**Standing preacher curl bench**

**Who and why**
- Commercial gyms want a bench that supports the upper arms during barbell curls done standing, with the bar parked within reach.

**Use**
- Two arm positions: upright, and sloping 40 to 55° to the floor. Changing over takes seconds and no tools.
- Arm support at least 450 mm wide.
- Its top goes down to 1,100 mm or lower and adjusts by at least 220 mm, in steps of 30 mm or less.
- One person adjusts it. Any release needs 40 N or less.
- If the support is let go, it must not come off or land steel on steel.
- At least 500 mm of clear width where the user stands.

**Barbell**
- Standard 2.2 m bar: 28 to 30 mm grip, 1,310 mm between collars.
- Parked 450 to 650 mm above the floor, in reach from both positions, behind stops at least 25 mm high.

**Loads, without permanent bending**
- Parked bar: 3,560 N (800 lb).
- Arm support: 1,780 N (400 lb) anywhere on it, at every height.

**Size and site**
- Floor space up to 1,250 × 900 mm; mass up to 75 kg.
- Put together on site with hand tools.
- Stands on a level floor and accepts M12 floor anchors.
- Indoors, with sweat, disinfectant and wet mopping.

**Volume and supply**
- 500 a year, in a range of benches that can share small parts.
- The maker is a general metalwork firm with cutting, forming, machining, welding and finishing. Regular suppliers cover castings, forgings, extrusions, plastics, rubber, woodwork, upholstery and standard hardware.

## Design

**Loads that reach past the support**

The brief puts 3,560 N on the parked bar and 1,780 N on the pad. The bar load is easy, because it stays inside the feet. The pad load is not: on the lower edge of the sloping face, its rounding ignored, it acts 230 mm from the column's axis, which makes 1,780 × 0.23 = 409 N·m. At a side edge it acts 254 mm off centre, or 452 N·m. These moments govern the column, its guide and its foot.

**Keeping the user's place clear**

A central pedestal with arms out to the bar rests would be compact, but arms running straight to rests at both ends would cross the place where the user stands. I use two side frames 700 mm apart, joined by one low crossbeam. That leaves 596 mm between the feet, and the rests span 764 mm, well inside the collars.

Each frame is an arch of 76.2 × 3 mm tube with a level 50 mm square rail above it on two struts. Straight legs mitred to a crown would add two welded joints per frame; one tube with two bends avoids them. A bar at the outer end of a rest puts 1,780 N about 385 mm from mid-length. The near foot then takes about 1,660 N, and the arch sees some 45 MPa at the strut's drain hole.

The crossbeam is 76.2 mm square tube. A closed section suits the twist: 409 N·m shared by two ends gives 205,000 / (2 × 73.2² × 3) = 6 MPa. Flanges with bolts above and below the beam let the bench travel in pieces.

**Two positions without a second latch**

A tilting pad would need a hinge and a lock carrying the full arm load. I fold one pad over a crest instead, with one face upright and the other at 49°. The user changes position by walking to the other end, so there are rests at both ends, four in all. The pad is 508 mm wide: foam on two 18 mm plywood boards under stretch vinyl. Two 4 mm carrier plates, two gussets and a crest tube hold it.

**Parking a bar half seen**

Hooks hold a bar well but need aim, and the user's arms are over the pad. Each rest is a tray about 250 mm long between two lugs, moulded in TPU to spare the bar. The lugs stand 28 mm above the seat, and a steel plate backs the outer one. The screws tighten on steel sleeves, so the TPU is squeezed by only 0.5 mm.

**Raising the pad with both hands**

A screw jack with a 5 mm lead would need 44 turns for 220 mm. A plain pull pin would tie up one hand in both directions. I use a spring plunger with a ramp on top, which ratchets upward through windows in the post. Only lowering needs the knob.

The post is 60 × 40 × 3 mm rectangular tube, so the pad cannot swing round as it could on a plain round one. There are 11 settings at 25 mm. The plunger's flat bears on 12 × 3 mm of window edge: 1,780 / 36 = 49 MPa. Its blade is D-shaped and passes an off-centre keyhole with the ramp uppermost. The spring rate is 1.4 N/mm, so the pull rises from 15 to 26 N over 8 mm.

A stop screw in a closed slot keeps the sleeve on the post. Below, a rubber buffer on the post meets the inside of the crest tube. The lowest setting's window is 2 mm deeper, so the pin can enter while the pad rests on the buffer.

**The short grip at full height**

At the top setting the sleeve overlaps the post by 194 mm, of which the liners guide about 180 mm. The edge load therefore presses with about 409 / 0.18 = 2.3 kN at each end of the guide. A sleeve 80 mm shorter would guide only 100 mm, and its mouth would see an estimated 420 MPa, above the 355 at which it yields. The added length hangs below the pull pin and still has some 105 mm free under it at the lowest setting. Acetal liners protect the plating. Their mouth is flared over 12 mm, so the post bears inside the sleeve's cut edge rather than on it. The sleeve is 2.5 mm S355.

A lower corner of the sloping face, 193 mm out and 254 mm to the side, bends the post both ways at once, with 344 and 452 N·m. A plain mouth sees 420 × 100 / 180 = 233 MPa from the lower edge, and if the stresses simply add up, 233 × (344 + 452) / 409 = 453 from the corner. So a ring of 8 mm S355 plate, 12 mm wide, is welded round the sleeve where the post bears. The corner's two forces are 1.9 and 2.5 kN, and half of each acts about 21 mm from the middle of the ring's sides. Even alone, the ring would see 4,400 / 2 × 21 / (8 × 12² / 6) = 241 MPa. At the post's upper end the sleeve's wall runs on both ways, which about halves the 453.

The post's foot is an 8 mm S355 plate, since its bolts stand 22 mm clear of the post. With the load on a lower corner, the bolts of one side pull about 452 / 0.084 + 344 / 0.08 = 9,700 N, and the plate sees 9,700 × 22 / (76 × 8² / 6) = 263 MPa. Crush tubes keep those bolts from denting the beam.

**Making 500 a year**

Stock tube and laser-cut plate need no press tools. Tubes are sawn, then coped or drilled; the arch is mandrel-bent at 178 mm radius, 2.3 diameters. The frames are MIG-welded in jigs and powder coated, with drains through the joints. The post and its foot are nickel plated, because paint would wear under the liners. Rests, liners and knob are injection moulded and can serve the rest of the range; they need draft and even walls. Plunger, barrel and cap are turned. Boards are routed, with a rebate for the cover's hem.

Bolts, screws, nuts, washers, rivet nuts, tee nuts, weld nut, buffer, tube plugs, staples, notices, floor anchors and the knob's threaded insert are bought.

**Assembly**

Weld and coat the frames, beam and slider, then screw on the rests and stick on the notices. Weld and plate the post with its foot, then screw in the buffer. Bolt the beam between the frames on a level floor, and the post onto the beam. Snap the liners into the sleeve, lower it over the post and fit the stop screw. Grease and fit the plunger, then its spring, cap and knob. Bolt on the upholstered pad, and last anchor all four feet.

**Check against the brief**

- Floor space: met, 1,104 × 804 mm over the feet. Standing width: met, 596 mm.
- Mass: met. The specification is 66 kg; the pieces add up to about 56 kg.
- Arm positions and pad width: met, 90° and 49°, 508 mm. Changing over needs no tools, but the bar has to be moved to the other pair of rests, so the time is to be tested.
- Height: met. The top runs from 1,002 mm, with the pad loaded, to 1,254 mm in steps of 25 mm, the lowest of 27 mm.
- Release: met, 26 N, with the pad's weight held off the pin. Adjustment by one person: to be tested, for the lifting force named below.
- Parked bar: met but for reach, seat at 536 mm, stops 28 mm, rests at both ends. The rail sees about 35 MPa and the arch 45; I estimate the highest local stress in the side frame at 114, against 235. Reach isn't shown: at the top setting the sloping face's lower edge is 1,054 − 536 = 518 mm above the seat. If tall users can't reach the bar, the rests must be raised, to 650 mm at most.
- Pad load: met by estimate, with the top setting as the worst. With 1,780 N on the lower edge, the sleeve's mouth sees 233 MPa before its ring is counted. On a lower corner the ring sees 241 and the post's foot 263, all against 355. The post, cut by window and slot, sees 452,000 / 5,030 + 344,000 / 8,400 = 131 MPa there, against 235. Side edges and corners are still to be tested.
- Letting go: not met. The full fall onto the buffer is to be tested: it is about 36 J, and the buffer has an estimated 17 mm before steel meets steel. With the knob free, though, the pin catches in the next window after up to 25 mm, steel on steel. That is a miss until the pin's landing is cushioned, which the model doesn't have yet.
- Site assembly and M12 anchors: met, with bolted joints and 14 mm holes.
- Sweat and mopping: coatings and drains provided, but the sleeve's bore is unpainted and needs a rust-preventing film; to be tested.

Of four weak spots I accept the first; the second stays open, and the others can hurt someone:

- The crest rocks about 2.3 mm at full height, from 0.5 mm of play over 180 mm of guide.
- Lifting the pad takes an estimated 186 N and depends on fresh grease. If that is too much for one person, a gas spring must carry part of the weight.
- Unanchored, the bench tips sideways at about 550 × 402 / 1,254 = 176 N on the crest, and at the full 900 mm width still at 197 N. It must be anchored at all four feet before use, so four M12 wedge anchors for concrete come in its box, and the site instructions have them set before anyone trains on it.
- Bars must be loaded evenly. One 20 kg disc 200 mm from the end of a 20 kg bar acts 550 mm outside the rest, against 350 mm for the bar's own weight, so the bar tips. An engraved notice on each rail, between the rests, tells users to load and strip the ends in turn, one disc at a time, with 10 kg discs first on and last off, and to carry each disc's weight while it slides: 10 × 550 is less than 20 × 350, but 10 × 750, at the bar's very end, is more. This is to be tried with discs on one end before release; if the bar still tips, the rests need keepers over it.

The anchors are not drawn, as they stand in the floor.

design.py (build123d, millimetres) builds the pieces and their assembly, and ends with product, the parts list, where each made piece names the folder of its shop programs. Its other words: bodies: what moves as one, the first standing still; joins: how the copies of a body hold; joints: a tree, each at 0 in the pose drawn; after: joints that move first; holds_by: the pair that keeps a setting, or hand, or load; stops: copies that meet at the end of a range; springs: their two ends; order: each copy with the way it comes from, and how far; show: about six seconds of the product at work; carries: the load of its use; yearly: how many are made in a year; spec: the ratings, loads, sizes and flows of such a product. Part 1 of 2:

FILE: design.py
"""Standing preacher curl bench: two welded side frames, a bolted crossbeam and a two-faced pad on a ratcheting post."""
from functools import cache
from math import cos, hypot, radians, sin, sqrt, tan

from build123d import *


# Side frames
FRAME_Y = 350
WALL = 3
PLATE_T = 5
FOOT_L, FOOT_W, FOOT_T, FOOT_END_R, FOOT_X = 160, 104, 8, 40, 472
ANCHOR_D, ANCHOR_X = 14, 520  # for M12 floor anchors
VENT_D = 10  # vents and drains of the welded tubes
ARCH_D, ARCH_Z, ARCH_R, LEG_LEAN, LEG_X = 76.2, 327, 178, 24, 443
STRUT_D, STRUT_LEAN, STRUT_X = 48.3, 40, 127
RAIL, RAIL_L, RAIL_Z, TUBE_R = 50, 880, 504, 6
END_W, END_H, END_CROWN = 56, 88, 11
WEB_GAP, WEB_SLIT_L, WEB_WAIST, WEB_R = 9, 324, 23, 260
RAIL_UNDER, RAIL_TOP = RAIL_Z - RAIL / 2, RAIL_Z + RAIL / 2
STRUT_TOP_X = STRUT_X + (RAIL_UNDER - ARCH_Z) * tan(radians(STRUT_LEAN))
STRUT_FOOT_X = STRUT_X + ARCH_D / 2 * tan(radians(STRUT_LEAN))
STRUT_L = (RAIL_UNDER - ARCH_Z) / cos(radians(STRUT_LEAN))

# Barbell rests, for bars of 28 to 30
REST_L, REST_W, REST_SEAT, REST_SKIRT, REST_EDGE_R, REST_DRAFT = 330, 60, 7, 17, 10, 1.5
LUG_L, LUG_W, LUG_H, LUG_R = 40, 64, 35, 14
LUG_WALL, LUG_ROOF, LUG_BOSS_D = 6, 8, 20
SINK_D, SINK_DEPTH = 21, 5.5
RIVNUT_D, RIVNUT_L, RIVNUT_THREAD_L, RIVNUT_HEAD_D, RIVNUT_HEAD_T = 11, 17, 9, 15, 1.5
REST_SLEEVE_D, REST_SLEEVE_WALL, REST_HOLE_D = 12, 1.5, 12.3  # the screws tighten on steel sleeves, to 15 Nm
REST_WASHER_D, REST_WASHER_T, REST_SQUEEZE = 20, 1.5, 0.5
BEAD = 3  # leg of the end plate's weld
REST_SLEEVE_L = LUG_H - SINK_DEPTH - REST_SQUEEZE - RIVNUT_HEAD_T
REST_X = RAIL_L / 2 - REST_L / 2 - 1
LUG_X = (REST_L - LUG_L) / 2
REST_SCREWS = [s * REST_X + t * LUG_X for s in (-1, 1) for t in (-1, 1)]
NOTICE_L, NOTICE_W, NOTICE_T = 200, 34, 1.5  # on the rail's flat top, between the rests

# Crossbeam
POST_X = -58
BEAM, BEAM_L, STUB_END = 76.2, 538, 15
FLANGE_W, FLANGE_H, FLANGE_T, FLANGE_CROWN = 90, 176, 8, 18
FLANGE_BOLTS, BASE_BOLTS = (60, 120), (40, 84)
M10_CLEAR, M8_WASHER, M10_WASHER = 11, 1.6, 2
BASE_W, BASE_L, BASE_T = 76, 116, 8
SPACER_D, SPACER_HOLE = 16, 16.25  # crush tubes keep the post's bolts from denting the beam
SPACER_WALL = (SPACER_D - M10_CLEAR) / 2
STUB_L = FRAME_Y - BEAM_L / 2 - 2 * FLANGE_T
BASE_Z = ARCH_Z + BEAM / 2
POST_Z = BASE_Z + BASE_T

# Post and sleeve
# Both are cold-drawn precision tube, true to 0.2 on the post's outside and in the sleeve's bore, which has no seam bead or paint
POST_W, POST_D = 60, 40
POST_BEVEL_L, POST_BEVEL_ANGLE, POST_CAP_T, POST_CAP_GAP = 2, 60, 8, 0.15
BUFFER_D, BUFFER_H, BUFFER_R, BUFFER_STUD, BUFFER_STUD_L = 35, 30, 5, 8, 20  # catches a dropped pad
BUFFER_SAG, BUFFER_STROKE = 2, 20  # under the pad's weight, and the room for a drop
WINDOW_W, WINDOW_H, WINDOW_R, PITCH = 18, 11, 3, 25
STEPS_DOWN, STEPS_UP, OVERRUN = 2, 8, 2  # crest heights of 1002 to 1254
SPARE_WINDOWS = 2  # they lie below the lowest setting
LOWEST, HIGHEST = BUFFER_SAG / 2 - STEPS_DOWN * PITCH, STEPS_UP * PITCH + OVERRUN  # on the buffer and on the stop screw
STOP_D, STOP_L, DOG_D, DOG_L, STOP_BACK_OFF = 10, 25, 7, 5.25, 1  # set screw ISO 4028, backed off the post and locked
STOP_SLOT_W = 9
WELD_NUT_AF, WELD_NUT_T, WELD_NUT_HOLE, WELD_NUT_COLLAR = 17, 8, 12.5, 1.15  # DIN 929 M10
SLEEVE_W, SLEEVE_D, SLEEVE_WALL, SLEEVE_R, SLEEVE_Z = 70, 50, 2.5, 5, 531
MOUTH_RING_W, MOUTH_RING_T, MOUTH_RING_UP, MOUTH_RING_GAP = 12, 8, 12, 0.15  # level with the end of the liners' flare
PIN_UP, PEG_UP, PEG_D = 106, 251, 8
LINER_L, LINER_PLAY, LINER_LEG, LINER_TAB, LINER_R, LINER_DRAFT = 265, 0.25, 20, 20, 4, 0.6
TONGUE_W, TONGUE_L, TONGUE_SLIT, PEG_SLANT = 12, 50, 2, 15
FLARE_L, FLARE = 12, 0.5  # the liners' mouth is flared, so that the post bears well inside the sleeve's cut edge
LIP_T, LINER_GAP, PEG_PLAY = 2, 0.4, 1.2
LINER_T = (SLEEVE_W - POST_W) / 2 - SLEEVE_WALL - LINER_PLAY
PIN_Z = SLEEVE_Z + PIN_UP

# Pull pin, greased on its ramp and in its guides; lengths on the plunger run from its tip
BARREL_D, BARREL_L = 28, 42
BORE_D, CAP_THREAD, CAP_PITCH, CAP_SCREWED, BARREL_TAPPED = 18.5, 20, 1.5, 14, 17
CAP_AF, CAP_HEAD, CAP_CHAMFER = 24, 5, 1.5
PULL = 8
BLADE_D, BLADE_FLAT, ENGAGE, LAND, RAMP_ANGLE = 14, 3.5, 5, 1, 30  # D-shaped, flat below; the ramp leans so far from the post's face
KEYHOLE_W, KEYHOLE_PLAY = 17, 0.5  # off the pin's axis, so that the blade passes only with its ramp on top
COLLAR_D, COLLAR_L, GUIDE_D, STEM_D, STEM_PLAY = 18.1, 8, 13.6, 11.7, 0.3
STEM_THREAD, STEM_PITCH, STEM_SCREWED = 10, 1.5, 14
SPRING_D, SPRING_WIRE, SPRING_COILS, SPRING_FREE = 16.8, 1.2, 4, 31
KNOB_D, KNOB_L, KNOB_RIM, NECK_D = 42, 33, 9, 22
KNOB_WALL, INSERT_D, INSERT_L, INSERT_TAPER = 3, 14, 15, 0.025
CHAMFER, RELIEF_W, CAP_RELIEF_D, STEM_RELIEF_D = 1, 2.5, 17.7, 7.7
BLADE_L, BLADE_H = (SLEEVE_D - POST_D) / 2 + ENGAGE, BLADE_D / 2 + BLADE_FLAT
RAMP = (BLADE_H - LAND) * tan(radians(RAMP_ANGLE))
KEYHOLE_H, KEYHOLE_UP = BLADE_H + 2 * KEYHOLE_PLAY, PIN_UP - BLADE_FLAT + BLADE_H / 2
COLLAR_END = BLADE_L + COLLAR_L
SPRING_L = BARREL_L - CAP_SCREWED - COLLAR_L
GUIDE_END = COLLAR_END + SPRING_L - PULL
STEM_END = BLADE_L + BARREL_L + CAP_HEAD + 1

# Carrier and pad; depths run outward from the crest tube's axis, drops run down each face
CREST_D, CREST_L, CREST_Z, SLOPE = 76.2, 462, 972, 49
CREST_WINDOW = (64, 44, 6)  # the post passes into the tube at the lowest setting
PLUG_T = 4
PLUG_L = 16
CARRIER_W, CARRIER_T, CARRIER_TOP, CARRIER_DROP = 374, 4, 15, 160
GUSSET_Y, GUSSET_TOP, GUSSET_HOLE_D, GUSSET_HOLE_DROP = 175, 30, 50, 100
PAD_BOLTS, PAD_BOLT_DROP = (240, 70), 100
PAD_W, PAD_OUT, PAD_CROWN, PAD_SIDE_DROP, PAD_DROP = 508, 96, 80, 184, 240
PAD_CORNER_R, PAD_EDGE_R, PAD_BACK_R = 26, 18, 6
COVER_T, HEM = 1, 22
STAPLE_W, STAPLE_L, STAPLE_WIRE, STAPLE_INSET, STAPLES = 12.8, 10, (0.65, 0.95), 15, 24  # type 80, so many to a board
BOARD_T, BOARD_TOP, HEM_PLAY = 18, 28, 0.5
TNUT_D, TNUT_L, TNUT_HEAD_D, TNUT_HEAD_T = 10, 15, 22, 1.5
PANEL_T, PANEL_INSET, PANEL_SCREWS, PANEL_SCREW_DROP = 5, 7, (456, 116), 104
PANEL_EDGE_R = 3
SCREW_HEAD_D, SCREW_CLEAR, PILOT_D = 8, 4.5, 2.8  # for wood screws of 4
ISLAND = (HEM + HEM_PLAY, BOARD_TOP + PAD_BACK_R)  # inset and top of the board's back inside its rebate
HALF_V = (90 - SLOPE) / 2
CARRIER_IN = SLEEVE_W / 2
PANEL_IN = CARRIER_IN + CARRIER_T
PAD_IN = PANEL_IN + PANEL_T
SLEEVE_L = CREST_Z - SLEEVE_Z - round(sqrt((CREST_D / 2) ** 2 - (SLEEVE_W / 2 - SLEEVE_WALL) ** 2), 1)
BUFFER_REACH = sqrt((CREST_D / 2 - WALL - BUFFER_R) ** 2 - (BUFFER_D / 2 - BUFFER_R) ** 2) + BUFFER_R  # past the crest tube's axis, when it meets the wall
POST_L = round(CREST_Z + LOWEST + BUFFER_REACH - BUFFER_H - POST_Z, 1)
FACE = Plane((0, 0, 0), x_dir=(0, 1, 0), z_dir=(cos(radians(HALF_V)), 0, sin(radians(HALF_V))))
FACES = [FACE, Plane(Rot(0, 0, 180) * FACE.location)]
PRESS = 0.08  # the ribs of the plugs and the knurl of the insert are drawn as a plain oversize
ON_BASE = (Align.CENTER, Align.CENTER, Align.MIN)
HANGING = (Align.CENTER, Align.CENTER, Align.MAX)


def grid(pitches, y=0):
    """Four places on a rectangle."""
    return [(s * pitches[0] / 2, y + t * pitches[1] / 2) for s in (-1, 1) for t in (-1, 1)]


BOLT_PLACES, SCREW_PLACES = grid(PAD_BOLTS, -PAD_BOLT_DROP), grid(PANEL_SCREWS, -PANEL_SCREW_DROP)


def box_section(w, h, wall=WALL, r=TUBE_R):
    with BuildSketch() as section:
        RectangleRounded(w, h, r)
        RectangleRounded(w - 2 * wall, h - 2 * wall, r - wall, mode=Mode.SUBTRACT)
    return section.sketch


def ring(d, wall=WALL):
    with BuildSketch() as section:
        Circle(d / 2)
        Circle(d / 2 - wall, mode=Mode.SUBTRACT)
    return section.sketch


def make_arch():
    lean = tan(radians(LEG_LEAN))
    knee, toe = LEG_X - (ARCH_Z - FOOT_T) * lean, LEG_X + ARCH_D * lean
    with BuildPart() as arch:
        with BuildLine(Plane.XZ) as path:
            FilletPolyline((-toe, FOOT_T - ARCH_D), (-knee, ARCH_Z), (knee, ARCH_Z), (toe, FOOT_T - ARCH_D), radius=ARCH_R)
        with BuildSketch(Plane(path.line @ 0, x_dir=(0, 1, 0), z_dir=path.line % 0)):
            add(ring(ARCH_D))
        sweep(path=path.line)
        split(bisect_by=Plane.XY.offset(FOOT_T))
        with Locations((-STRUT_FOOT_X, 0, ARCH_Z), (STRUT_FOOT_X, 0, ARCH_Z)):  # the struts drain into the legs
            Cylinder(VENT_D / 2, ARCH_D, align=ON_BASE, mode=Mode.SUBTRACT)
    return arch.part


def make_foot():
    a, b, r = FOOT_L / 2, FOOT_W / 2, FOOT_END_R
    side_r = ((a - r) ** 2 + b * b - r * r) / (2 * (b - r))
    x, y = (a - r) * side_r / (side_r - r), (side_r - b) * r / (side_r - r)
    with BuildPart() as foot:
        with BuildSketch():
            with BuildLine():
                for s in (-1, 1):
                    ThreePointArc((s * x, -y), (s * a, 0), (s * x, y))
                    ThreePointArc((-x, s * y), (0, s * b), (x, s * y))
            make_face()
            with Locations((ANCHOR_X - FOOT_X, 0)):
                Circle(ANCHOR_D / 2, mode=Mode.SUBTRACT)
            with Locations((LEG_X - FOOT_X, 0)):
                Circle(VENT_D / 2, mode=Mode.SUBTRACT)
        extrude(amount=FOOT_T)
    return foot.part


def make_strut():
    """Along Z from the arch's axis; coped below, mitred above."""
    with BuildPart() as strut:
        with BuildSketch():
            add(ring(STRUT_D))
        extrude(amount=STRUT_L + STRUT_D)
        split(bisect_by=Plane(Location((0, 0, STRUT_L), (0, -STRUT_LEAN, 0))), keep=Keep.BOTTOM)
        Cylinder(ARCH_D / 2, 4 * ARCH_D, rotation=(0, 90 - STRUT_LEAN, 0), mode=Mode.SUBTRACT)
    return strut.part


def make_rail():
    with BuildPart() as rail:
        with BuildSketch(Plane.YZ):
            add(box_section(RAIL, RAIL))
        extrude(amount=RAIL_L / 2, both=True)
        with Locations(*[(x, 0) for x in REST_SCREWS]):
            Cylinder(RIVNUT_D / 2, RAIL, align=ON_BASE, mode=Mode.SUBTRACT)
        with Locations((-STRUT_TOP_X, 0), (STRUT_TOP_X, 0)):
            Cylinder(VENT_D / 2, RAIL, align=HANGING, mode=Mode.SUBTRACT)
    return rail.part


def make_web():
    """Its origin lies under the middle of the rail, which only its two ends touch."""
    lean = radians(STRUT_LEAN)
    top = STRUT_TOP_X - STRUT_D / 2 / cos(lean)
    with BuildPart() as web:
        with BuildSketch():
            Polygon((-top, 0), (0, -top / tan(lean)), (top, 0), align=None)
            RectangleRounded(WEB_SLIT_L, 2 * WEB_GAP, PLATE_T / 2, mode=Mode.SUBTRACT)
            with Locations((0, -WEB_GAP - WEB_WAIST - WEB_R)):
                Circle(WEB_R, mode=Mode.SUBTRACT)
        extrude(amount=PLATE_T)
    return web.part


def make_end_plate():
    """Its origin lies on the rail's axis."""
    x, low = END_W / 2, -RAIL / 2 - 2
    shoulder = low + END_H - END_CROWN
    with BuildPart() as plate:
        with BuildSketch() as outline:
            with BuildLine():
                Polyline((-x, shoulder), (-x, low), (x, low), (x, shoulder))
                ThreePointArc((x, shoulder), (0, low + END_H), (-x, shoulder))
            make_face()
            fillet(outline.vertices(), 4)
        extrude(amount=PLATE_T)
    return plate.part


def make_stub():
    """Along Y from the arch's axis."""
    with BuildPart() as stub:
        with BuildSketch(Plane.ZX.offset(STUB_END)):
            add(box_section(BEAM, BEAM))
        extrude(amount=STUB_L - STUB_END)
        Cylinder(ARCH_D / 2, 2 * BEAM, rotation=(0, 90, 0), mode=Mode.SUBTRACT)
    return stub.part


def make_flange():
    x, y = FLANGE_W / 2, FLANGE_H / 2 - FLANGE_CROWN
    with BuildPart() as flange:
        with BuildSketch() as outline:
            with BuildLine():
                for s in (-1, 1):
                    Line((s * x, -y), (s * x, y))
                    ThreePointArc((-x, s * y), (0, s * FLANGE_H / 2), (x, s * y))
            make_face()
            fillet(outline.vertices(), 10)
            with Locations(*grid(FLANGE_BOLTS), (0, 0)):  # the middle hole vents the tube
                Circle(M10_CLEAR / 2, mode=Mode.SUBTRACT)
        extrude(amount=FLANGE_T)
    return flange.part


def make_crossbeam():
    with BuildPart() as beam:
        with BuildSketch(Plane.XZ):
            add(box_section(BEAM, BEAM))
        extrude(amount=BEAM_L / 2, both=True)
        with Locations(*grid(BASE_BOLTS)):
            Cylinder(SPACER_HOLE / 2, 2 * BEAM, mode=Mode.SUBTRACT)
        Hole(VENT_D / 2)  # the post drains through the beam
    return beam.part


def make_crush_tube():
    with BuildPart() as tube:
        with BuildSketch():
            add(ring(SPACER_D, SPACER_WALL))
        extrude(amount=BEAM / 2, both=True)
    return tube.part


def drafted(length, width, top, edge_r, end_r=0):
    """A block of the rest that narrows upward from the skirt's edge, with round upper edges."""
    lean = 2 * (top + REST_SKIRT) * tan(radians(REST_DRAFT))
    with BuildPart() as block:
        with BuildSketch(Plane.XY.offset(-REST_SKIRT)):
            Rectangle(length, width)
        with BuildSketch(Plane.XY.offset(top)):
            Rectangle(length - lean, width - lean)
        loft(ruled=True)
        fillet([e for e in block.edges().group_by(Axis.Z)[-1] if abs(e.center().Y) > 1], edge_r)
        if end_r:
            fillet([e for e in block.edges() if abs(e.center().X) > length / 4 and e.center().Z > 1 - REST_SKIRT], end_r)
    return block.part


def rest_channel():
    """The room for the rail, wider at the outer end for the end plate's weld."""
    return drafted(2 * REST_L, RAIL + 1, 0, TUBE_R - 1) + Pos(REST_L / 2 + 10, 0) * drafted(20 + 2 * BEAD, RAIL + 1 + 2 * BEAD, BEAD, TUBE_R + BEAD - 1)


def make_rest():
    """Saddles the rail; its origin lies on the rail's top."""
    with BuildPart() as rest:
        add(drafted(2 * LUG_X, REST_W, REST_SEAT, REST_EDGE_R))
        with Locations((-LUG_X, 0), (LUG_X, 0)):
            add(drafted(LUG_L, LUG_W, LUG_H, LUG_R, 3))
            add(drafted(LUG_L - 2 * LUG_WALL, RAIL - 2, LUG_H - LUG_ROOF, LUG_R - LUG_ROOF), mode=Mode.SUBTRACT)
        add(rest_channel(), mode=Mode.SUBTRACT)
        with Locations((-LUG_X, 0, RIVNUT_HEAD_T), (LUG_X, 0, RIVNUT_HEAD_T)):
            Cone(LUG_BOSS_D / 2 - 0.5, LUG_BOSS_D / 2, LUG_H - LUG_ROOF, align=ON_BASE)  # screw boss
        with Locations((-LUG_X, 0, LUG_H), (LUG_X, 0, LUG_H)):
            CounterBoreHole(REST_HOLE_D / 2, SINK_D / 2, SINK_DEPTH)
    return rest.part


def make_rest_sleeve():
    with BuildPart() as sleeve:
        with BuildSketch():
            add(ring(REST_SLEEVE_D, REST_SLEEVE_WALL))
        extrude(amount=REST_SLEEVE_L)
    return sleeve.part


def make_base_plate():
    with BuildPart() as plate:
        with BuildSketch():
            RectangleRounded(BASE_W, BASE_L, 10)
            with Locations(*grid(BASE_BOLTS), (0, 0)):  # the middle hole drains the post
                Circle(M10_CLEAR / 2, mode=Mode.SUBTRACT)
        extrude(amount=BASE_T)
    return plate.part


WINDOWS = [PIN_Z - POST_Z - BLADE_FLAT + WINDOW_H / 2 + k * PITCH for k in range(-STEPS_DOWN - SPARE_WINDOWS, STEPS_UP + 1)]
LOW_WINDOW = WINDOWS[SPARE_WINDOWS] - BUFFER_SAG  # the lowest setting's window is deeper, so that the pin drops in while the pad lies on the buffer
STOP_SLOT_Z, STOP_SLOT_L = PIN_Z - POST_Z + (LOWEST - BUFFER_STROKE + HIGHEST) / 2, HIGHEST - LOWEST + BUFFER_STROKE + DOG_D


def make_post():
    with BuildPart() as post:
        with BuildSketch():
            add(box_section(POST_W, POST_D))
        extrude(amount=POST_L)
        top = post.faces().sort_by(Axis.Z)[-1]
        chamfer(top.outer_wire().edges(), POST_BEVEL_L / tan(radians(POST_BEVEL_ANGLE)), POST_BEVEL_L, reference=top)  # leads into the liners
        with BuildSketch(Plane.XZ):
            with Locations(*[(0, z) for z in (*WINDOWS, LOW_WINDOW)]):
                RectangleRounded(WINDOW_W, WINDOW_H, WINDOW_R)
        extrude(amount=POST_D, mode=Mode.SUBTRACT)
        with BuildSketch(Plane.XZ):  # slot of the stop screw
            with Locations((0, STOP_SLOT_Z)):
                SlotOverall(STOP_SLOT_L, STOP_SLOT_W, rotation=90)
        extrude(amount=-POST_D, mode=Mode.SUBTRACT)
    return post.part


def make_post_cap():
    """Dressed to lie flush in the post's top, and tapped for the buffer."""
    inset = 2 * (WALL + POST_CAP_GAP)
    with BuildPart() as cap:
        with BuildSketch():
            RectangleRounded(POST_W - inset, POST_D - inset, TUBE_R - WALL)
            Circle(BUFFER_STUD / 2, mode=Mode.SUBTRACT)
        extrude(amount=POST_CAP_T)
    return cap.part


def make_sleeve():
    with BuildPart() as sleeve:
        with BuildSketch():
            add(box_section(SLEEVE_W, SLEEVE_D, SLEEVE_WALL, SLEEVE_R))
        extrude(amount=SLEEVE_L)
        with BuildSketch(Plane.XZ):
            with Locations((0, KEYHOLE_UP)):
                RectangleRounded(KEYHOLE_W, KEYHOLE_H, WINDOW_R)
        extrude(amount=SLEEVE_D, mode=Mode.SUBTRACT)
        with Locations((0, 0, PIN_UP)):
            Cylinder(WELD_NUT_HOLE / 2, SLEEVE_D, rotation=(-90, 0, 0), align=ON_BASE, mode=Mode.SUBTRACT)
        with Locations((0, 0, PEG_UP)):
            Cylinder(PEG_D / 2, 2 * SLEEVE_W, rotation=(0, 90, 0), mode=Mode.SUBTRACT)
        with Locations((0, 0, CREST_Z - SLEEVE_Z)):
            Cylinder(CREST_D / 2, 2 * SLEEVE_D, rotation=(90, 0, 0), mode=Mode.SUBTRACT)
    return sleeve.part


def make_mouth_ring():
    """Stiffens the sleeve where the post bears hardest."""
    grow = MOUTH_RING_GAP + MOUTH_RING_W
    with BuildPart() as mouth_ring:
        with BuildSketch():
            add(box_section(SLEEVE_W + 2 * grow, SLEEVE_D + 2 * grow, MOUTH_RING_W, SLEEVE_R + grow))
        extrude(amount=MOUTH_RING_T)
    return mouth_ring.part


LINER_BACK = SLEEVE_W / 2 - SLEEVE_WALL
LINER_PARTING = LINER_BACK - LINER_R


def liner_section(grow, draft):
    """The post's +X side grown by so much, with legs that spread by the draft."""
    x, y = POST_W / 2 + grow, POST_D / 2 + grow
    tip = y + x * tan(radians(draft))
    with BuildSketch() as section:
        Polygon((0, -tip), (x, -y), (x, y), (0, tip), align=None)
        fillet(section.vertices().group_by(Axis.X)[-1], x - LINER_PARTING)
    return section.sketch

def liner_bore():
    """The room for the post, flared toward the lip."""
    running, mouth = [liner_section(LINER_PLAY + grow, LINER_DRAFT) for grow in (0, FLARE)]
    with BuildPart() as bore:
        extrude(running, 2 * LINER_L, both=True)
        loft([Pos(0, 0, -LIP_T) * mouth, Pos(0, 0, FLARE_L) * running], ruled=True)
        extrude(Pos(0, 0, -LIP_T) * mouth, LINER_L, dir=(0, 0, -1))
    return bore.part

def make_liner():
    """A channel with a lip under the sleeve's end and a peg on a springy tongue; the lips and top tabs of the pair keep each other against the sleeve."""
    tip, edge, leg = LINER_GAP / 2, SLEEVE_W / 2, LINER_BACK - LINER_LEG
    far, near = [abs(x - LINER_PARTING) * tan(radians(LINER_DRAFT)) for x in (tip, edge)]
    with BuildPart() as lip:
        with BuildSketch(Plane.XZ):
            Polygon((tip, far - LIP_T), (LINER_PARTING, -LIP_T), (edge, near - LIP_T), (edge, -near), (LINER_PARTING, 0), (tip, -far), align=None)
        extrude(amount=SLEEVE_D, both=True)
        extrude(liner_section(edge - POST_W / 2, -LINER_DRAFT), LINER_L, both=True, mode=Mode.INTERSECT)
    with BuildPart() as liner:
        with BuildSketch(Plane.XZ):
            Polygon((leg, -LIP_T / 2), (edge, -LIP_T / 2), (edge, LINER_L - near), (LINER_PARTING, LINER_L), (tip, LINER_L - far), (tip, LINER_L - LINER_TAB),
                    (leg, LINER_L - LINER_TAB - leg), align=None)
        extrude(amount=SLEEVE_D, both=True)
        extrude(liner_section(LINER_PLAY + LINER_T, -LINER_DRAFT), 2 * LINER_L, both=True, mode=Mode.INTERSECT)
        add(lip)
        add(liner_bore(), mode=Mode.SUBTRACT)
        with BuildSketch(Plane.YZ):
            with Locations(*[(s * (TONGUE_W + TONGUE_SLIT) / 2, LINER_L) for s in (-1, 1)]):
                SlotOverall(2 * TONGUE_L, TONGUE_SLIT, rotation=90)
        extrude(amount=edge, mode=Mode.SUBTRACT)
        with BuildPart(Plane.YZ.offset(LINER_BACK)):
            with Locations((0, PEG_UP)):
                Cylinder((PEG_D - PEG_PLAY) / 2, SLEEVE_WALL, align=ON_BASE)
            split(bisect_by=Plane(Location((edge, 0, PEG_UP - PEG_D / 2), (0, 90 - PEG_SLANT, 0))), keep=Keep.BOTTOM)
    return liner.part


def turned(profile):
    """A solid of revolution about Z from (diameter, z) corners."""
    with BuildPart() as body:
        with BuildSketch(Plane.XZ):
            Polygon(*[(d / 2, z) for d, z in profile], align=None)
        revolve(axis=Axis.Z)
    return body.part


def make_barrel():
    with BuildPart() as barrel:
        Cylinder(BARREL_D / 2, BARREL_L, align=ON_BASE)
        chamfer(barrel.edges().sort_by(Axis.Z)[-1], CHAMFER)
        with Locations((0, 0, BARREL_L)):
            CounterBoreHole(BORE_D / 2, CAP_THREAD / 2, BARREL_TAPPED)
    return barrel.part


def make_barrel_cap():
    """Its origin lies under the head."""
    bore = STEM_D + STEM_PLAY
    with BuildPart() as cap:
        add(turned([(bore, CAP_HEAD), (CAP_AF - 1, CAP_HEAD), (BARREL_D, CAP_HEAD - CAP_CHAMFER), (BARREL_D, 0), (CAP_RELIEF_D, 0), (CAP_RELIEF_D, -RELIEF_W), (CAP_THREAD, -RELIEF_W),
                    (CAP_THREAD, CHAMFER - CAP_SCREWED), (CAP_THREAD - 2 * CHAMFER, -CAP_SCREWED), (bore, -CAP_SCREWED)]))
        with BuildSketch():
            RegularPolygon(CAP_AF / 2, 6, major_radius=False)
        extrude(amount=BARREL_L, both=True, mode=Mode.INTERSECT)
    return cap.part


def make_plunger():
    """Along Z from its tip, the ramp toward +Y and the flat toward -Y."""
    end = STEM_END + STEM_SCREWED
    with BuildPart() as plunger:
        add(turned([(0, 0), (BLADE_D, 0), (BLADE_D, BLADE_L), (COLLAR_D, BLADE_L), (COLLAR_D, COLLAR_END), (GUIDE_D, COLLAR_END), (GUIDE_D, GUIDE_END),
                    (STEM_D, GUIDE_END), (STEM_D, STEM_END), (STEM_RELIEF_D, STEM_END), (STEM_RELIEF_D, STEM_END + RELIEF_W), (STEM_THREAD, STEM_END + RELIEF_W),
                    (STEM_THREAD, end - CHAMFER), (STEM_THREAD - 2 * CHAMFER, end), (0, end)]))
        with BuildSketch(Plane.YZ):
            Rectangle(2 * COLLAR_D, BLADE_L, align=(Align.CENTER, Align.MIN))
            Polygon((-BLADE_FLAT, 0), (LAND - BLADE_FLAT, 0), (BLADE_D / 2, RAMP), (COLLAR_D, RAMP), (COLLAR_D, BLADE_L), (-BLADE_FLAT, BLADE_L), align=None, mode=Mode.SUBTRACT)
        extrude(amount=COLLAR_D, both=True, mode=Mode.SUBTRACT)
    return plunger.part


def make_spring():
    with BuildPart() as spring:
        with BuildSketch():
            add(ring(SPRING_D, SPRING_WIRE))
        extrude(amount=SPRING_L)
    return spring.part


def make_knob():
    """Along Z from the neck's end; the head is hollow behind, for the fingers."""
    r, neck, rim, under = KNOB_D / 2, NECK_D / 2, KNOB_L - KNOB_RIM, KNOB_L - KNOB_WALL
    with BuildPart() as knob:
        with BuildSketch(Plane.XZ) as half:
            Polygon((INSERT_D / 2, 0), (neck - 0.4, 0), (neck, under), (r - KNOB_WALL - 0.2, under), (r - KNOB_WALL, rim), (r, rim), (r - 0.3, KNOB_L),
                    (0, KNOB_L), (0, under), ((INSERT_D - INSERT_TAPER * under) / 2, under), align=None)
            fillet(half.vertices().group_by(Axis.Y)[-1].sort_by(Axis.X)[-1], 4.5)
            fillet([v for v in half.vertices() if abs(v.Y - under) < 0.01 and v.X > neck - 1], 1.5)
        revolve(axis=Axis.Z)
    return knob.part


def make_crest_tube():
    with BuildPart() as tube:
        with BuildSketch(Plane.XZ):
            add(ring(CREST_D))
        extrude(amount=CREST_L / 2, both=True)
        with BuildSketch():
            RectangleRounded(*CREST_WINDOW)
        extrude(amount=-CREST_D, mode=Mode.SUBTRACT)
    return tube.part


def make_carrier_plate():
    with BuildPart() as plate:
        with BuildSketch():
            with Locations((0, -(CARRIER_TOP + CARRIER_DROP) / 2)):
                RectangleRounded(CARRIER_W, CARRIER_DROP - CARRIER_TOP, 5)
            with Locations(*BOLT_PLACES):
                Circle(M10_CLEAR / 2, mode=Mode.SUBTRACT)
        extrude(amount=CARRIER_T)
    return plate.part


def across(depth, drop):
    """A point of the right-hand face, seen along the crest."""
    p = FACE.from_local_coords((0, -drop, depth))
    return p.X, p.Z


def make_gusset():
    """Its origin lies on the crest tube's axis."""
    (x0, y0), (x1, y1) = across(CARRIER_IN, GUSSET_TOP), across(CARRIER_IN, CARRIER_DROP - 5)
    with BuildPart() as gusset:
        with BuildSketch():
            with BuildLine():
                Polyline((-x1, y1), (-x0, y0), (x0, y0), (x1, y1))
                ThreePointArc((x1, y1), (0, -hypot(x1, y1)), (-x1, y1))
            make_face()
            Circle(CREST_D / 2, mode=Mode.SUBTRACT)
            with Locations((0, -GUSSET_HOLE_DROP)):
                Circle(GUSSET_HOLE_D / 2, mode=Mode.SUBTRACT)
        extrude(amount=CARRIER_T)
    return gusset.part


def face_outline(inset, top):
    """One face of the pad with its bowed lower edge, from the drop `top` downward."""
    x = PAD_W / 2
    with BuildSketch() as outline:
        with BuildLine():
            Polyline((-x, -PAD_SIDE_DROP), (-x, inset - top), (x, inset - top), (x, -PAD_SIDE_DROP))
            ThreePointArc((x, -PAD_SIDE_DROP), (0, -PAD_DROP), (-x, -PAD_SIDE_DROP))
        make_face()
        fillet(outline.vertices().group_by(Axis.Y)[0], PAD_CORNER_R)
        if inset:
            offset(amount=-inset, kind=Kind.INTERSECTION)
        fillet(outline.vertices().group_by(Axis.Y)[-1], 10)
    return outline.sketch


def vee(depth, crown, drop):
    """Both faces at that depth, rounded over the crest to the height `crown`."""
    x, y = across(depth, drop)
    s = sin(radians(HALF_V))
    with BuildSketch() as section:
        Polygon((-x, y), (x, y), (0, depth / s), align=None)
        fillet(section.vertices().sort_by(Axis.Y)[-1], (depth - crown * s) / (1 - s))
    return section.sketch


def beyond_bow(inset):
    """What lies under the lower edges of both faces."""
    with BuildPart() as waste:
        with BuildSketch(*[f.offset(PANEL_IN) for f in FACES]):
            with Locations((0, -PAD_DROP)):
                Rectangle(2 * PAD_W, PAD_DROP)
            add(face_outline(inset, 0), mode=Mode.SUBTRACT)
        extrude(amount=PAD_OUT)
    return waste.part


@cache
def cushion(inset):
    """The upholstered shape, less a skin of that thickness."""
    with BuildPart() as pad:
        with BuildSketch(Plane.XZ):
            add(vee(PAD_OUT - inset, PAD_CROWN - inset, PAD_DROP + 40))
            add(vee(PAD_IN + inset, CREST_D / 2 + inset, 2 * PAD_DROP), mode=Mode.SUBTRACT)
        extrude(amount=PAD_W / 2 - inset, both=True)
        add(beyond_bow(inset), mode=Mode.SUBTRACT)
        for depth, r in ((PAD_OUT - inset, PAD_EDGE_R), (PAD_IN + inset, PAD_BACK_R)):
            flats = [f for f in pad.faces().filter_by(GeomType.PLANE) if any(abs(p.to_local_coords(f.center()).Z - depth) < 0.01 for p in FACES)]
            fillet([e for f in flats for e in f.edges() if e.geom_type == GeomType.CIRCLE], r - inset)
    return pad.part


def open_back():
    """The inside of the V, within the cover's hem."""
    with BuildPart() as back:
        with BuildSketch(Plane.XZ):
            add(vee(PAD_IN + 2 * COVER_T, CREST_D / 2 + 2 * COVER_T, PAD_DROP))
        extrude(amount=PAD_W / 2 - HEM, both=True)
        add(beyond_bow(HEM), mode=Mode.SUBTRACT)
    return back.part


def make_cover():
    """Stretch vinyl, open at the back; its hem is pulled round the boards and under the crest."""
    with BuildPart() as cover:
        add(cushion(0))
        add(cushion(COVER_T), mode=Mode.SUBTRACT)
        add(open_back(), mode=Mode.SUBTRACT)
    return cover.part


def make_foam():
    """Thick over the crest, stepped back where the boards lie."""
    with BuildPart() as foam:
        add(cushion(COVER_T))
        with BuildSketch(*[f.offset(PAD_IN) for f in FACES]):
            with Locations((0, -BOARD_TOP)):
                Rectangle(2 * PAD_W, PAD_DROP, align=(Align.CENTER, Align.MAX))
        extrude(amount=BOARD_T, mode=Mode.SUBTRACT)
    return foam.part


def make_board():
    """Its back lies on z = 0, rebated for the cover's hem."""
    with BuildPart() as board:
        extrude(Pos(0, 0, COVER_T) * face_outline(COVER_T, BOARD_TOP), BOARD_T - COVER_T, dir=(0, 0, 1))
        fillet(board.edges().group_by(Axis.Z)[0], PAD_BACK_R - COVER_T)
        extrude(face_outline(*ISLAND), BOARD_T, dir=(0, 0, 1))
        with Locations(*BOLT_PLACES):
            Hole(TNUT_D / 2)
        with Locations(*SCREW_PLACES):
            Hole(PILOT_D / 2)
    return board.part


def make_back_panel():
    """Its seen face lies on z = 0."""
    with BuildPart() as panel:
        extrude(face_outline(PANEL_INSET, BOARD_TOP), PANEL_T, dir=(0, 0, 1))
        fillet(panel.edges().group_by(Axis.Z)[0], PANEL_EDGE_R)
        with Locations(*BOLT_PLACES):
            Hole(M10_CLEAR / 2)
        with Locations(*[Location(p, (180, 0, 0)) for p in SCREW_PLACES]):
            CounterSinkHole(SCREW_CLEAR / 2, SCREW_HEAD_D / 2, counter_sink_angle=90)
    return panel.part


def hexagon(af, height, bore=0):
    with BuildPart() as body:
        with BuildSketch():
            RegularPolygon(af / 2, 6, major_radius=False)
        extrude(amount=height)
        add(turned([(bore, 0), (af, 0), (1.2 * af, af / 14), (1.2 * af, height - af / 14), (af, height), (bore, height)]), mode=Mode.INTERSECT)
    return body.part


def shank(d, length):
    return turned([(0, 0), (d, 0), (d, 0.6 - length), (d - 1.2, -length), (0, -length)])


def make_hex_bolt(d, length):
    af, head = {8: (13, 5.3), 10: (16, 6.4)}[d]
    return hexagon(af, head) + shank(d, length)


def make_lock_nut():
    return hexagon(16, 8.4, 10) + turned([(10, 8.4), (15, 8.4), (12.8, 11.4), (10, 11.4)])


def key_socket(top):
    return extrude(Pos(0, 0, top) * RegularPolygon(2.5, 6, major_radius=False), -3)


def make_rest_screw():
    return turned([(0, 0), (14, 0), (14, 0.7), (12.7, 1.8), (9.8, 3.4), (6, 4.4), (0, 4.4)]) + shank(8, 50) - key_socket(4.4)


def make_stop_screw():
    """Its origin lies at the root of the dog."""
    top = STOP_L - DOG_L
    return turned([(0, -DOG_L), (DOG_D, -DOG_L), (DOG_D, 0), (STOP_D, 1.5), (STOP_D, top), (0, top)]) - key_socket(top)


def make_buffer():
    """Stands on z = 0, its stud below."""
    with BuildPart() as buffer:
        Cylinder(BUFFER_D / 2, BUFFER_H, align=ON_BASE)
        fillet(buffer.edges().sort_by(Axis.Z)[-1], BUFFER_R)
        add(shank(BUFFER_STUD, BUFFER_STUD_L))
    return buffer.part


def make_staple():
    """Its crown lies on z = 0, along X."""
    thick, wide = STAPLE_WIRE
    with BuildPart() as staple:
        Box(STAPLE_W, wide, STAPLE_L, align=ON_BASE)
        with Locations((0, 0, thick)):
            Box(STAPLE_W - 2 * thick, wide, STAPLE_L, align=ON_BASE, mode=Mode.SUBTRACT)
    return staple.part


def staple_places():
    """Evenly along the hem of one face, from the board's top on one side to its top on the other."""
    hem = Wire(face_outline(STAPLE_INSET, BOARD_TOP + STAPLE_W / 2).edges().filter_by(lambda e: e.center().Y < -2 * BOARD_TOP))
    return [Plane(hem @ (k / (STAPLES - 1)), x_dir=hem % (k / (STAPLES - 1)), z_dir=(0, 0, 1)).location for k in range(STAPLES)]


def make_bush(bore, d, length, head_d, head_t):
    """A flanged nut or plug: the flange stands on z = 0, the body hangs below."""
    return turned([(bore, head_t), (head_d, head_t), (head_d, 0), (d, 0), (d, -length), (bore, -length)])


def make_tube_plug():
    bore = CREST_D - 2 * WALL
    return turned([(0, PLUG_T), (CREST_D - 4, PLUG_T), (CREST_D, PLUG_T - 2), (CREST_D, 0), (bore + PRESS, 0), (bore + PRESS, -PLUG_L), (bore - 4, -PLUG_L), (bore - 4, 0), (0, 0)])


if __name__ == "__main__":
    halves, flip = [Rot(0, 0, 0), Rot(0, 0, 180)], Rot(180, 0, 0)
    frames = [Pos(0, -FRAME_Y), Pos(0, FRAME_Y)]
    corners = [f * h for f in frames for h in halves]
    beam = Pos(POST_X, 0, ARCH_Z)
    beam_ends = [beam * h * Rot(90, 0, 0) * Pos(0, 0, BEAM_L / 2) for h in halves]
    sleeve = Pos(POST_X, 0, SLEEVE_Z)
    pin = Location((POST_X, -SLEEVE_D / 2, PIN_Z), (90, 0, 0))
    stop = Location((POST_X, SLEEVE_D / 2, PIN_Z), (-90, 0, 0))
    knob = pin * Pos(0, 0, STEM_END - BLADE_L)
    crest = Pos(POST_X, 0, CREST_Z)
    pad = crest * Rot(0, -HALF_V, 0)
    faces = [pad * f.location for f in FACES]
    lugs = [f * Pos(x, 0, RAIL_TOP) for f in frames for x in REST_SCREWS]
    heads = [e * Pos(p) * flip for e in beam_ends for p in grid(FLANGE_BOLTS)] + [Pos(POST_X + x, y, POST_Z) for x, y in grid(BASE_BOLTS)]
    tails = [h * flip * Pos(0, 0, 2 * FLANGE_T if k < 8 else BASE_T + BEAM) for k, h in enumerate(heads)]
    pad_bolts = [f * Pos(p) for f in faces for p in BOLT_PLACES]

    arch, foot, strut, rail, web, end_plate = make_arch(), make_foot(), make_strut(), make_rail(), make_web(), make_end_plate()
    stub, flange, crush_tube, rest, liner = make_stub(), make_flange(), make_crush_tube(), make_rest(), make_liner()
    carrier_plate, gusset, board, panel = make_carrier_plate(), make_gusset(), make_board(), make_back_panel()
    flange_bolt, base_bolt, pad_bolt, lock_nut = make_hex_bolt(10, 35), make_hex_bolt(10, 100), make_hex_bolt(8, 30), make_lock_nut()
    washer, pad_washer = extrude(ring(20, 4.75), M10_WASHER), extrude(ring(16, 3.8), M8_WASHER)
    rest_sleeve, rest_screw, staple = make_rest_sleeve(), make_rest_screw(), make_staple()
    rest_washer = extrude(ring(REST_WASHER_D, (REST_WASHER_D - 8.4) / 2), REST_WASHER_T)
    notice = extrude(RectangleRounded(NOTICE_L, NOTICE_W, 3), NOTICE_T)
    weld_nut = hexagon(WELD_NUT_AF, WELD_NUT_T, STOP_D) + extrude(ring(WELD_NUT_HOLE - 0.1, 1), -WELD_NUT_COLLAR)
    panel_screw = turned([(0, 0), (SCREW_HEAD_D, 0), (4, -2), (4, -15.2), (0, -20)])
    rivet_nut = make_bush(8, RIVNUT_D, RIVNUT_L, RIVNUT_HEAD_D, RIVNUT_HEAD_T)
    insert = turned([(STEM_THREAD, 0), (INSERT_D + PRESS, 0), (INSERT_D + PRESS - INSERT_TAPER * INSERT_L, INSERT_L), (STEM_THREAD, INSERT_L)])
    tee_nut, plug = make_bush(8, TNUT_D, TNUT_L, TNUT_HEAD_D, TNUT_HEAD_T), make_tube_plug()

    assembly = Compound(children=[
        *[f * arch for f in frames],  # Arch
        *[c * Pos(FOOT_X, 0) * foot for c in corners],  # Foot
        *[c * Location((STRUT_X, 0, ARCH_Z), (0, STRUT_LEAN, 0)) * strut for c in corners],  # Strut
        *[f * Pos(0, 0, RAIL_Z) * rail for f in frames],  # Rail
        *[f * Location((0, PLATE_T / 2, RAIL_UNDER), (90, 0, 0)) * web for f in frames],  # Web
        *[c * Pos(RAIL_L / 2, 0, RAIL_Z) * Plane.YZ.location * end_plate for c in corners],  # End plate
        *[beam * h * Pos(0, -FRAME_Y) * stub for h in halves],  # Stub
        *[e * Pos(0, 0, z) * flange for z in (FLANGE_T, 0) for e in beam_ends],  # Flange
        beam * make_crossbeam(),  # Crossbeam-1
        *[beam * Pos(p) * crush_tube for p in grid(BASE_BOLTS)],  # Crush tube
        *[p * rivet_nut for p in lugs],  # Rivet nut
        *[c * Pos(REST_X, 0, RAIL_TOP) * rest for c in corners],  # Rest
        *[p * Pos(0, 0, RIVNUT_HEAD_T) * rest_sleeve for p in lugs],  # Rest sleeve
        *[p * Pos(0, 0, RIVNUT_HEAD_T + REST_SLEEVE_L) * rest_washer for p in lugs],  # Rest washer
        *[p * Pos(0, 0, RIVNUT_HEAD_T + REST_SLEEVE_L + REST_WASHER_T) * rest_screw for p in lugs],  # Rest screw
        *[f * Pos(0, 0, RAIL_TOP) * notice for f in frames],  # Notice
        Pos(POST_X, 0, BASE_Z) * make_base_plate(),  # Base plate-1
        Pos(POST_X, 0, POST_Z) * make_post(),  # Post-1
        Pos(POST_X, 0, POST_Z + POST_L - POST_CAP_T) * make_post_cap(),  # Post cap-1
        Pos(POST_X, 0, POST_Z + POST_L) * make_buffer(),  # Buffer-1
        *[p * washer for p in heads[:8] + tails],  # Washer
        *[p * Pos(0, 0, M10_WASHER) * flange_bolt for p in heads[:8]],  # Flange bolt
        *[p * base_bolt for p in heads[8:]],  # Base bolt
        *[p * Pos(0, 0, M10_WASHER) * lock_nut for p in tails],  # Lock nut
        sleeve * make_sleeve(),  # Sleeve-1

        sleeve * Pos(0, 0, MOUTH_RING_UP) * make_mouth_ring(),  # Mouth ring-1
        *[sleeve * h * liner for h in halves],  # Liner
        stop * weld_nut,  # Weld nut-1
        stop * Pos(0, 0, (POST_D - SLEEVE_D) / 2 + STOP_BACK_OFF) * make_stop_screw(),  # Stop screw-1
        stop * Pos(0, 0, WELD_NUT_T) * hexagon(16, 5, STOP_D),  # Stop nut-1
        pin * make_barrel(),  # Barrel-1
        pin * Pos(0, 0, BARREL_L) * make_barrel_cap(),  # Barrel cap-1
        pin * Pos(0, 0, -BLADE_L) * make_plunger(),  # Plunger-1
        pin * Pos(0, 0, COLLAR_L) * make_spring(),  # Spring-1
        knob * make_knob(),  # Knob-1
        knob * insert,  # Knob insert-1
        crest * make_crest_tube(),  # Crest tube-1
        *[crest * h * Location((0, -CREST_L / 2, 0), (90, 0, 0)) * plug for h in halves],  # Tube plug
        *[f * Pos(0, 0, CARRIER_IN) * carrier_plate for f in faces],  # Carrier plate
        *[pad * h * Location((0, -GUSSET_Y, 0), (90, 0, 0)) * gusset for h in halves],  # Gusset
        *[f * Pos(0, 0, PAD_IN) * board for f in faces],  # Board

        *[p * Pos(0, 0, PAD_IN + BOARD_T) * tee_nut for p in pad_bolts],  # Tee nut
        pad * make_foam(),  # Foam-1
        pad * make_cover(),  # Cover-1
        *[f * Pos(0, 0, PAD_IN) * p * staple for f in faces for p in staple_places()],  # Staple
        *[f * Pos(0, 0, PANEL_IN) * panel for f in faces],  # Back panel
        *[f * Pos(x, y, PANEL_IN) * flip * panel_screw for f in faces for x, y in SCREW_PLACES],  # Panel screw
        *[p * Pos(0, 0, CARRIER_IN) * flip * pad_washer for p in pad_bolts],  # Pad washer
        *[p * Pos(0, 0, CARRIER_IN - M8_WASHER) * flip * pad_bolt for p in pad_bolts],  # Pad bolt
    ])


def made(name, material, finish, **more):
    return {name: {"folder": name.lower().replace(" ", "_"), "material": material, "finish": finish, **more}}


def thread(male, d, pitch, z0, z1):
    return [{"male": male, "d": d, "pitch": pitch, "from": [0, 0, z0], "to": [0, 0, z1]}]


def copies(name, first, last=None):
    return [f"{name}-{k}" for k in range(first, (last or first) + 1)]


def put(names, way=None, travel=60):
    return {"put": names, "from": list(way), "travel": travel} if way else {"put": names}


def side_frame(k, inward):
    """The steps that weld one side frame and, once it is coated, fit its rests and notice."""
    a, b = 2 * k - 1, 2 * k
    return [put(copies("Arch", k)), put(copies("Foot", a, b), DOWN), put(copies("Strut", a, b), UP), put(copies("Web", k), UP, 100), put(copies("Rail", k), UP),
            put(copies("End plate", a), (1, 0, 0)), put(copies("End plate", b), (-1, 0, 0)), put(copies("Stub", k), inward), put(copies("Flange", k), inward),
            put(copies("Rivet nut", 4 * k - 3, 4 * k), UP), put(copies("Rest", a, b), UP),
            *[put(copies(name, 4 * k - 3, 4 * k), UP) for name in ("Rest sleeve", "Rest washer", "Rest screw")], put(copies("Notice", k), UP)]


def bolted(bolts, first, way, travel):
    """Four bolts from that way, with a washer under each lock nut."""
    back = [-v for v in way]
    return [put(bolts, way, travel), put(copies("Washer", first + 8, first + 11), back, 20), put(copies("Lock nut", first, first + 3), back, 20)]


def each_face(name, count, travel, *further):
    """A step for each face of the pad, from outside, or from behind if travel is negative."""
    return [{"put": copies(name, k * count + 1, (k + 1) * count), "path": [[travel * v for v in out], *further]} for k, out in enumerate(OUTWARD)]


UP, DOWN, NEAR, FAR = (0, 0, 1), (0, 0, -1), (0, -1, 0), (0, 1, 0)
OUTWARD = [(sin(radians(SLOPE)), 0, cos(radians(SLOPE))), (-1, 0, 0)]
OFF_CREST = (-sin(radians(HALF_V)), 0, cos(radians(HALF_V)))
FROM_BELOW = [-220 * v for v in OFF_CREST]
STEEL, SILVER, BLUE = "mild steel S235", "#c6c7c6 paint", "#3f5bb8 plastic"
PAINTED = ["Arch", "Foot", "Strut", "Rail", "Web", "End plate", "Stub", "Flange", "Crossbeam", "Crush tube", "Crest tube", "Carrier plate", "Gusset"]
SLIDER = {"Sleeve": 1, "Mouth ring": 1, "Liner": 2, "Weld nut": 1, "Stop screw": 1, "Stop nut": 1, "Barrel": 1, "Barrel cap": 1, "Spring": 1, "Crest tube": 1, "Tube plug": 2, "Carrier plate": 2, "Gusset": 2,
          "Board": 2, "Tee nut": 8, "Foam": 1, "Cover": 1, "Staple": 2 * STAPLES, "Back panel": 2, "Panel screw": 8, "Pad washer": 8, "Pad bolt": 8}
WELDS = [  # MIG fillets
    *[(f"{a}-{k}", f"{b}-{(k + 1) // 2}") for k in (1, 2, 3, 4) for a, b in (("Foot", "Arch"), ("Strut", "Arch"), ("Strut", "Rail"), ("Strut", "Web"), ("End plate", "Rail"))],
    *[pair for k in (1, 2) for pair in ((f"Stub-{k}", f"Arch-{k}"), (f"Stub-{k}", f"Flange-{k}"), (f"Flange-{k + 2}", "Crossbeam-1"), (f"Gusset-{k}", "Crest tube-1"),
                                        (f"Gusset-{k}", "Carrier plate-1"), (f"Gusset-{k}", "Carrier plate-2"), (f"Web-{k}", f"Rail-{k}"))],
    *[(tube, "Crossbeam-1") for tube in copies("Crush tube", 1, 4)], ("Post cap-1", "Post-1"),  # ground flush
    ("Post-1", "Base plate-1"), *[("Sleeve-1", other) for other in ("Crest tube-1", "Carrier plate-2", "Weld nut-1")],
    ("Sleeve-1", "Mouth ring-1"), ("Sleeve-1", "Barrel-1")]  # on a mandrel that fills the bore and the keyhole

product = {
    "name": "Standing preacher curl bench",
    "yearly": 500,
    "pieces": {
        **{name: made(name, STEEL, SILVER)[name] for name in PAINTED},
        **made("Sleeve", "structural steel S355", SILVER),
        **made("Mouth ring", "structural steel S355", SILVER),
        **made("Barrel", STEEL, SILVER, threads=thread(False, CAP_THREAD, CAP_PITCH, BARREL_L - BARREL_TAPPED, BARREL_L)),
        **made("Post", STEEL, "nickel"),
        **made("Post cap", STEEL, "nickel", threads=thread(False, BUFFER_STUD, 1.25, 0, POST_CAP_T)),
        **made("Base plate", "structural steel S355", "nickel"),
        **made("Rest", "TPU", "#2a2728 plastic"),
        **made("Rest sleeve", STEEL, "zinc steel"),
        **made("Liner", "acetal (POM)", "black plastic"),
        **made("Barrel cap", "free-cutting steel 11SMnPb30", "zinc steel", threads=thread(True, CAP_THREAD, CAP_PITCH, -CAP_SCREWED, -RELIEF_W)),
        **made("Plunger", "alloy steel 42CrMo4", "blackened steel", threads=thread(True, STEM_THREAD, STEM_PITCH, STEM_END + RELIEF_W, STEM_END + STEM_SCREWED)),  # bar sold quenched and tempered
        **made("Spring", "spring steel", "blackened steel"),
        **made("Knob", "ABS", "#f7e12e plastic"),
        **made("Board", "plywood", "plywood"),
        **made("Foam", "foam", "#d9d2b8 plastic"),
        **made("Cover", "fabric", BLUE),  # vinyl on a knitted backing
        **made("Back panel", "ABS", BLUE),
        "Rivet nut": {"bought": "rivet nut M8, flat head", "material": "steel", "finish": "zinc steel", "threads": thread(False, 8, 1.25, -RIVNUT_L, RIVNUT_THREAD_L - RIVNUT_L)},
        "Tee nut": {"bought": "pronged tee nut M8 x 15", "material": "steel", "finish": "zinc steel", "threads": thread(False, 8, 1.25, -TNUT_L, TNUT_HEAD_T)},
        "Weld nut": {"bought": "weld nut DIN 929 M10", "material": "steel", "finish": SILVER, "threads": thread(False, STOP_D, 1.5, 0, WELD_NUT_T)},  # plugged for coating
        "Knob insert": {"bought": "knurled, tapered brass heat-set insert M10 x 15", "material": "brass", "finish": "brass", "threads": thread(False, STEM_THREAD, STEM_PITCH, 0, INSERT_L)},
        "Tube plug": {"bought": "ribbed plug for round tube 76.2 x 3", "material": "LDPE", "finish": "#3a3838 plastic"},
        "Buffer": {"bought": "rubber buffer 35 x 30, 70 Shore A, with M8 stud", "material": "rubber NR", "finish": "black rubber", "threads": thread(True, BUFFER_STUD, 1.25, -BUFFER_STUD_L, 0)},
        "Staple": {"bought": "upholstery staple 80/10", "material": "steel", "finish": "zinc steel"},
        "Rest washer": {"bought": "wide washer DIN 522 8.4 x 20 x 1.5", "material": "steel", "finish": "zinc steel"},
        "Rest screw": {"bought": "ISO7380 M8x50", "finish": "zinc steel"},
        "Notice": {"bought": "engraved two-ply ABS label 200 x 34 x 1.5, self-adhesive", "material": "ABS", "finish": "#f7e12e plastic"},  # how to load and strip the bar
        "Flange bolt": {"bought": "ISO4017 M10x35"},
        "Base bolt": {"bought": "ISO4017 M10x100"},
        "Washer": {"bought": "ISO7089 M10"},
        "Lock nut": {"bought": "ISO7040 M10"},
        "Stop screw": {"bought": "dog-point set screw ISO 4028 M10 x 25, 45H", "material": "steel", "finish": "blackened steel", "threads": thread(True, STOP_D, 1.5, 0, STOP_L - DOG_L)},
        "Stop nut": {"bought": "ISO4035 M10"},
        "Panel screw": {"bought": "WOOD 4x20"},
        "Pad washer": {"bought": "ISO7089 M8"},
        "Pad bolt": {"bought": "ISO4017 M8x30"},
    },
    "bodies": {"frame": ["Crossbeam-1"], "slider": [c for name, count in SLIDER.items() for c in copies(name, 1, count)], "plunger": ["Plunger-1", "Knob-1", "Knob insert-1"]},
    "joins": [
        *[[a, b, "weld"] for a, b in WELDS],
        *[[f"Rivet nut-{k}", f"Rail-{(k + 3) // 4}", "crimp"] for k in range(1, 9)],  # set with a bulge under the wall, drawn without it
        *[[f"Tee nut-{k}", f"Board-{(k + 3) // 4}", "press"] for k in range(1, 9)],  # hammered in, and held by prongs that are not drawn
        *[join for k in (1, 2) for join in ([f"Tube plug-{k}", "Crest tube-1", "press"], [f"Board-{k}", "Foam-1", "glue"], [f"Liner-{k}", "Sleeve-1", "snap"],
                                       [f"Notice-{k}", f"Rail-{k}", "glue"])],
        ["Cover-1", "Foam-1", "glue"],  # the hem under the crest, where no board takes staples
        ["Knob insert-1", "Knob-1", "press"],  # pressed in hot, so that the wall melts into the knurl
        ["Knob insert-1", "Plunger-1", "glue"], ["Barrel cap-1", "Barrel-1", "glue"]],  # thread locker
    "joints": [
        {"name": "height", "type": "slide", "on": "frame", "moves": "slider", "at": [POST_X, 0, PIN_Z], "axis": UP, "range": [LOWEST, HIGHEST],
         "after": {"pin": PULL}, "holds_by": ["Plunger-1", "Post-1"]},  # only lowering needs the pull: upward the ramp ratchets
        {"name": "pin", "type": "slide", "on": "slider", "moves": "plunger", "at": [POST_X, -SLEEVE_D / 2, PIN_Z], "axis": NEAR, "range": [0, PULL]}],
    "stops": [
        {"joint": "height", "at": LOWEST, "between": ["Crest tube-1", "Buffer-1"]}, {"joint": "height", "at": HIGHEST, "between": ["Stop screw-1", "Post-1"]},
        {"joint": "pin", "at": 0, "between": ["Plunger-1", "Sleeve-1"]}, {"joint": "pin", "at": PULL, "between": ["Plunger-1", "Barrel cap-1"]}],
    "springs": [{"copy": "Spring-1", "from": ["plunger", [POST_X, -SLEEVE_D / 2 - COLLAR_L, PIN_Z]], "to": ["slider", [POST_X, -SLEEVE_D / 2 - COLLAR_L - SPRING_L, PIN_Z]]}],
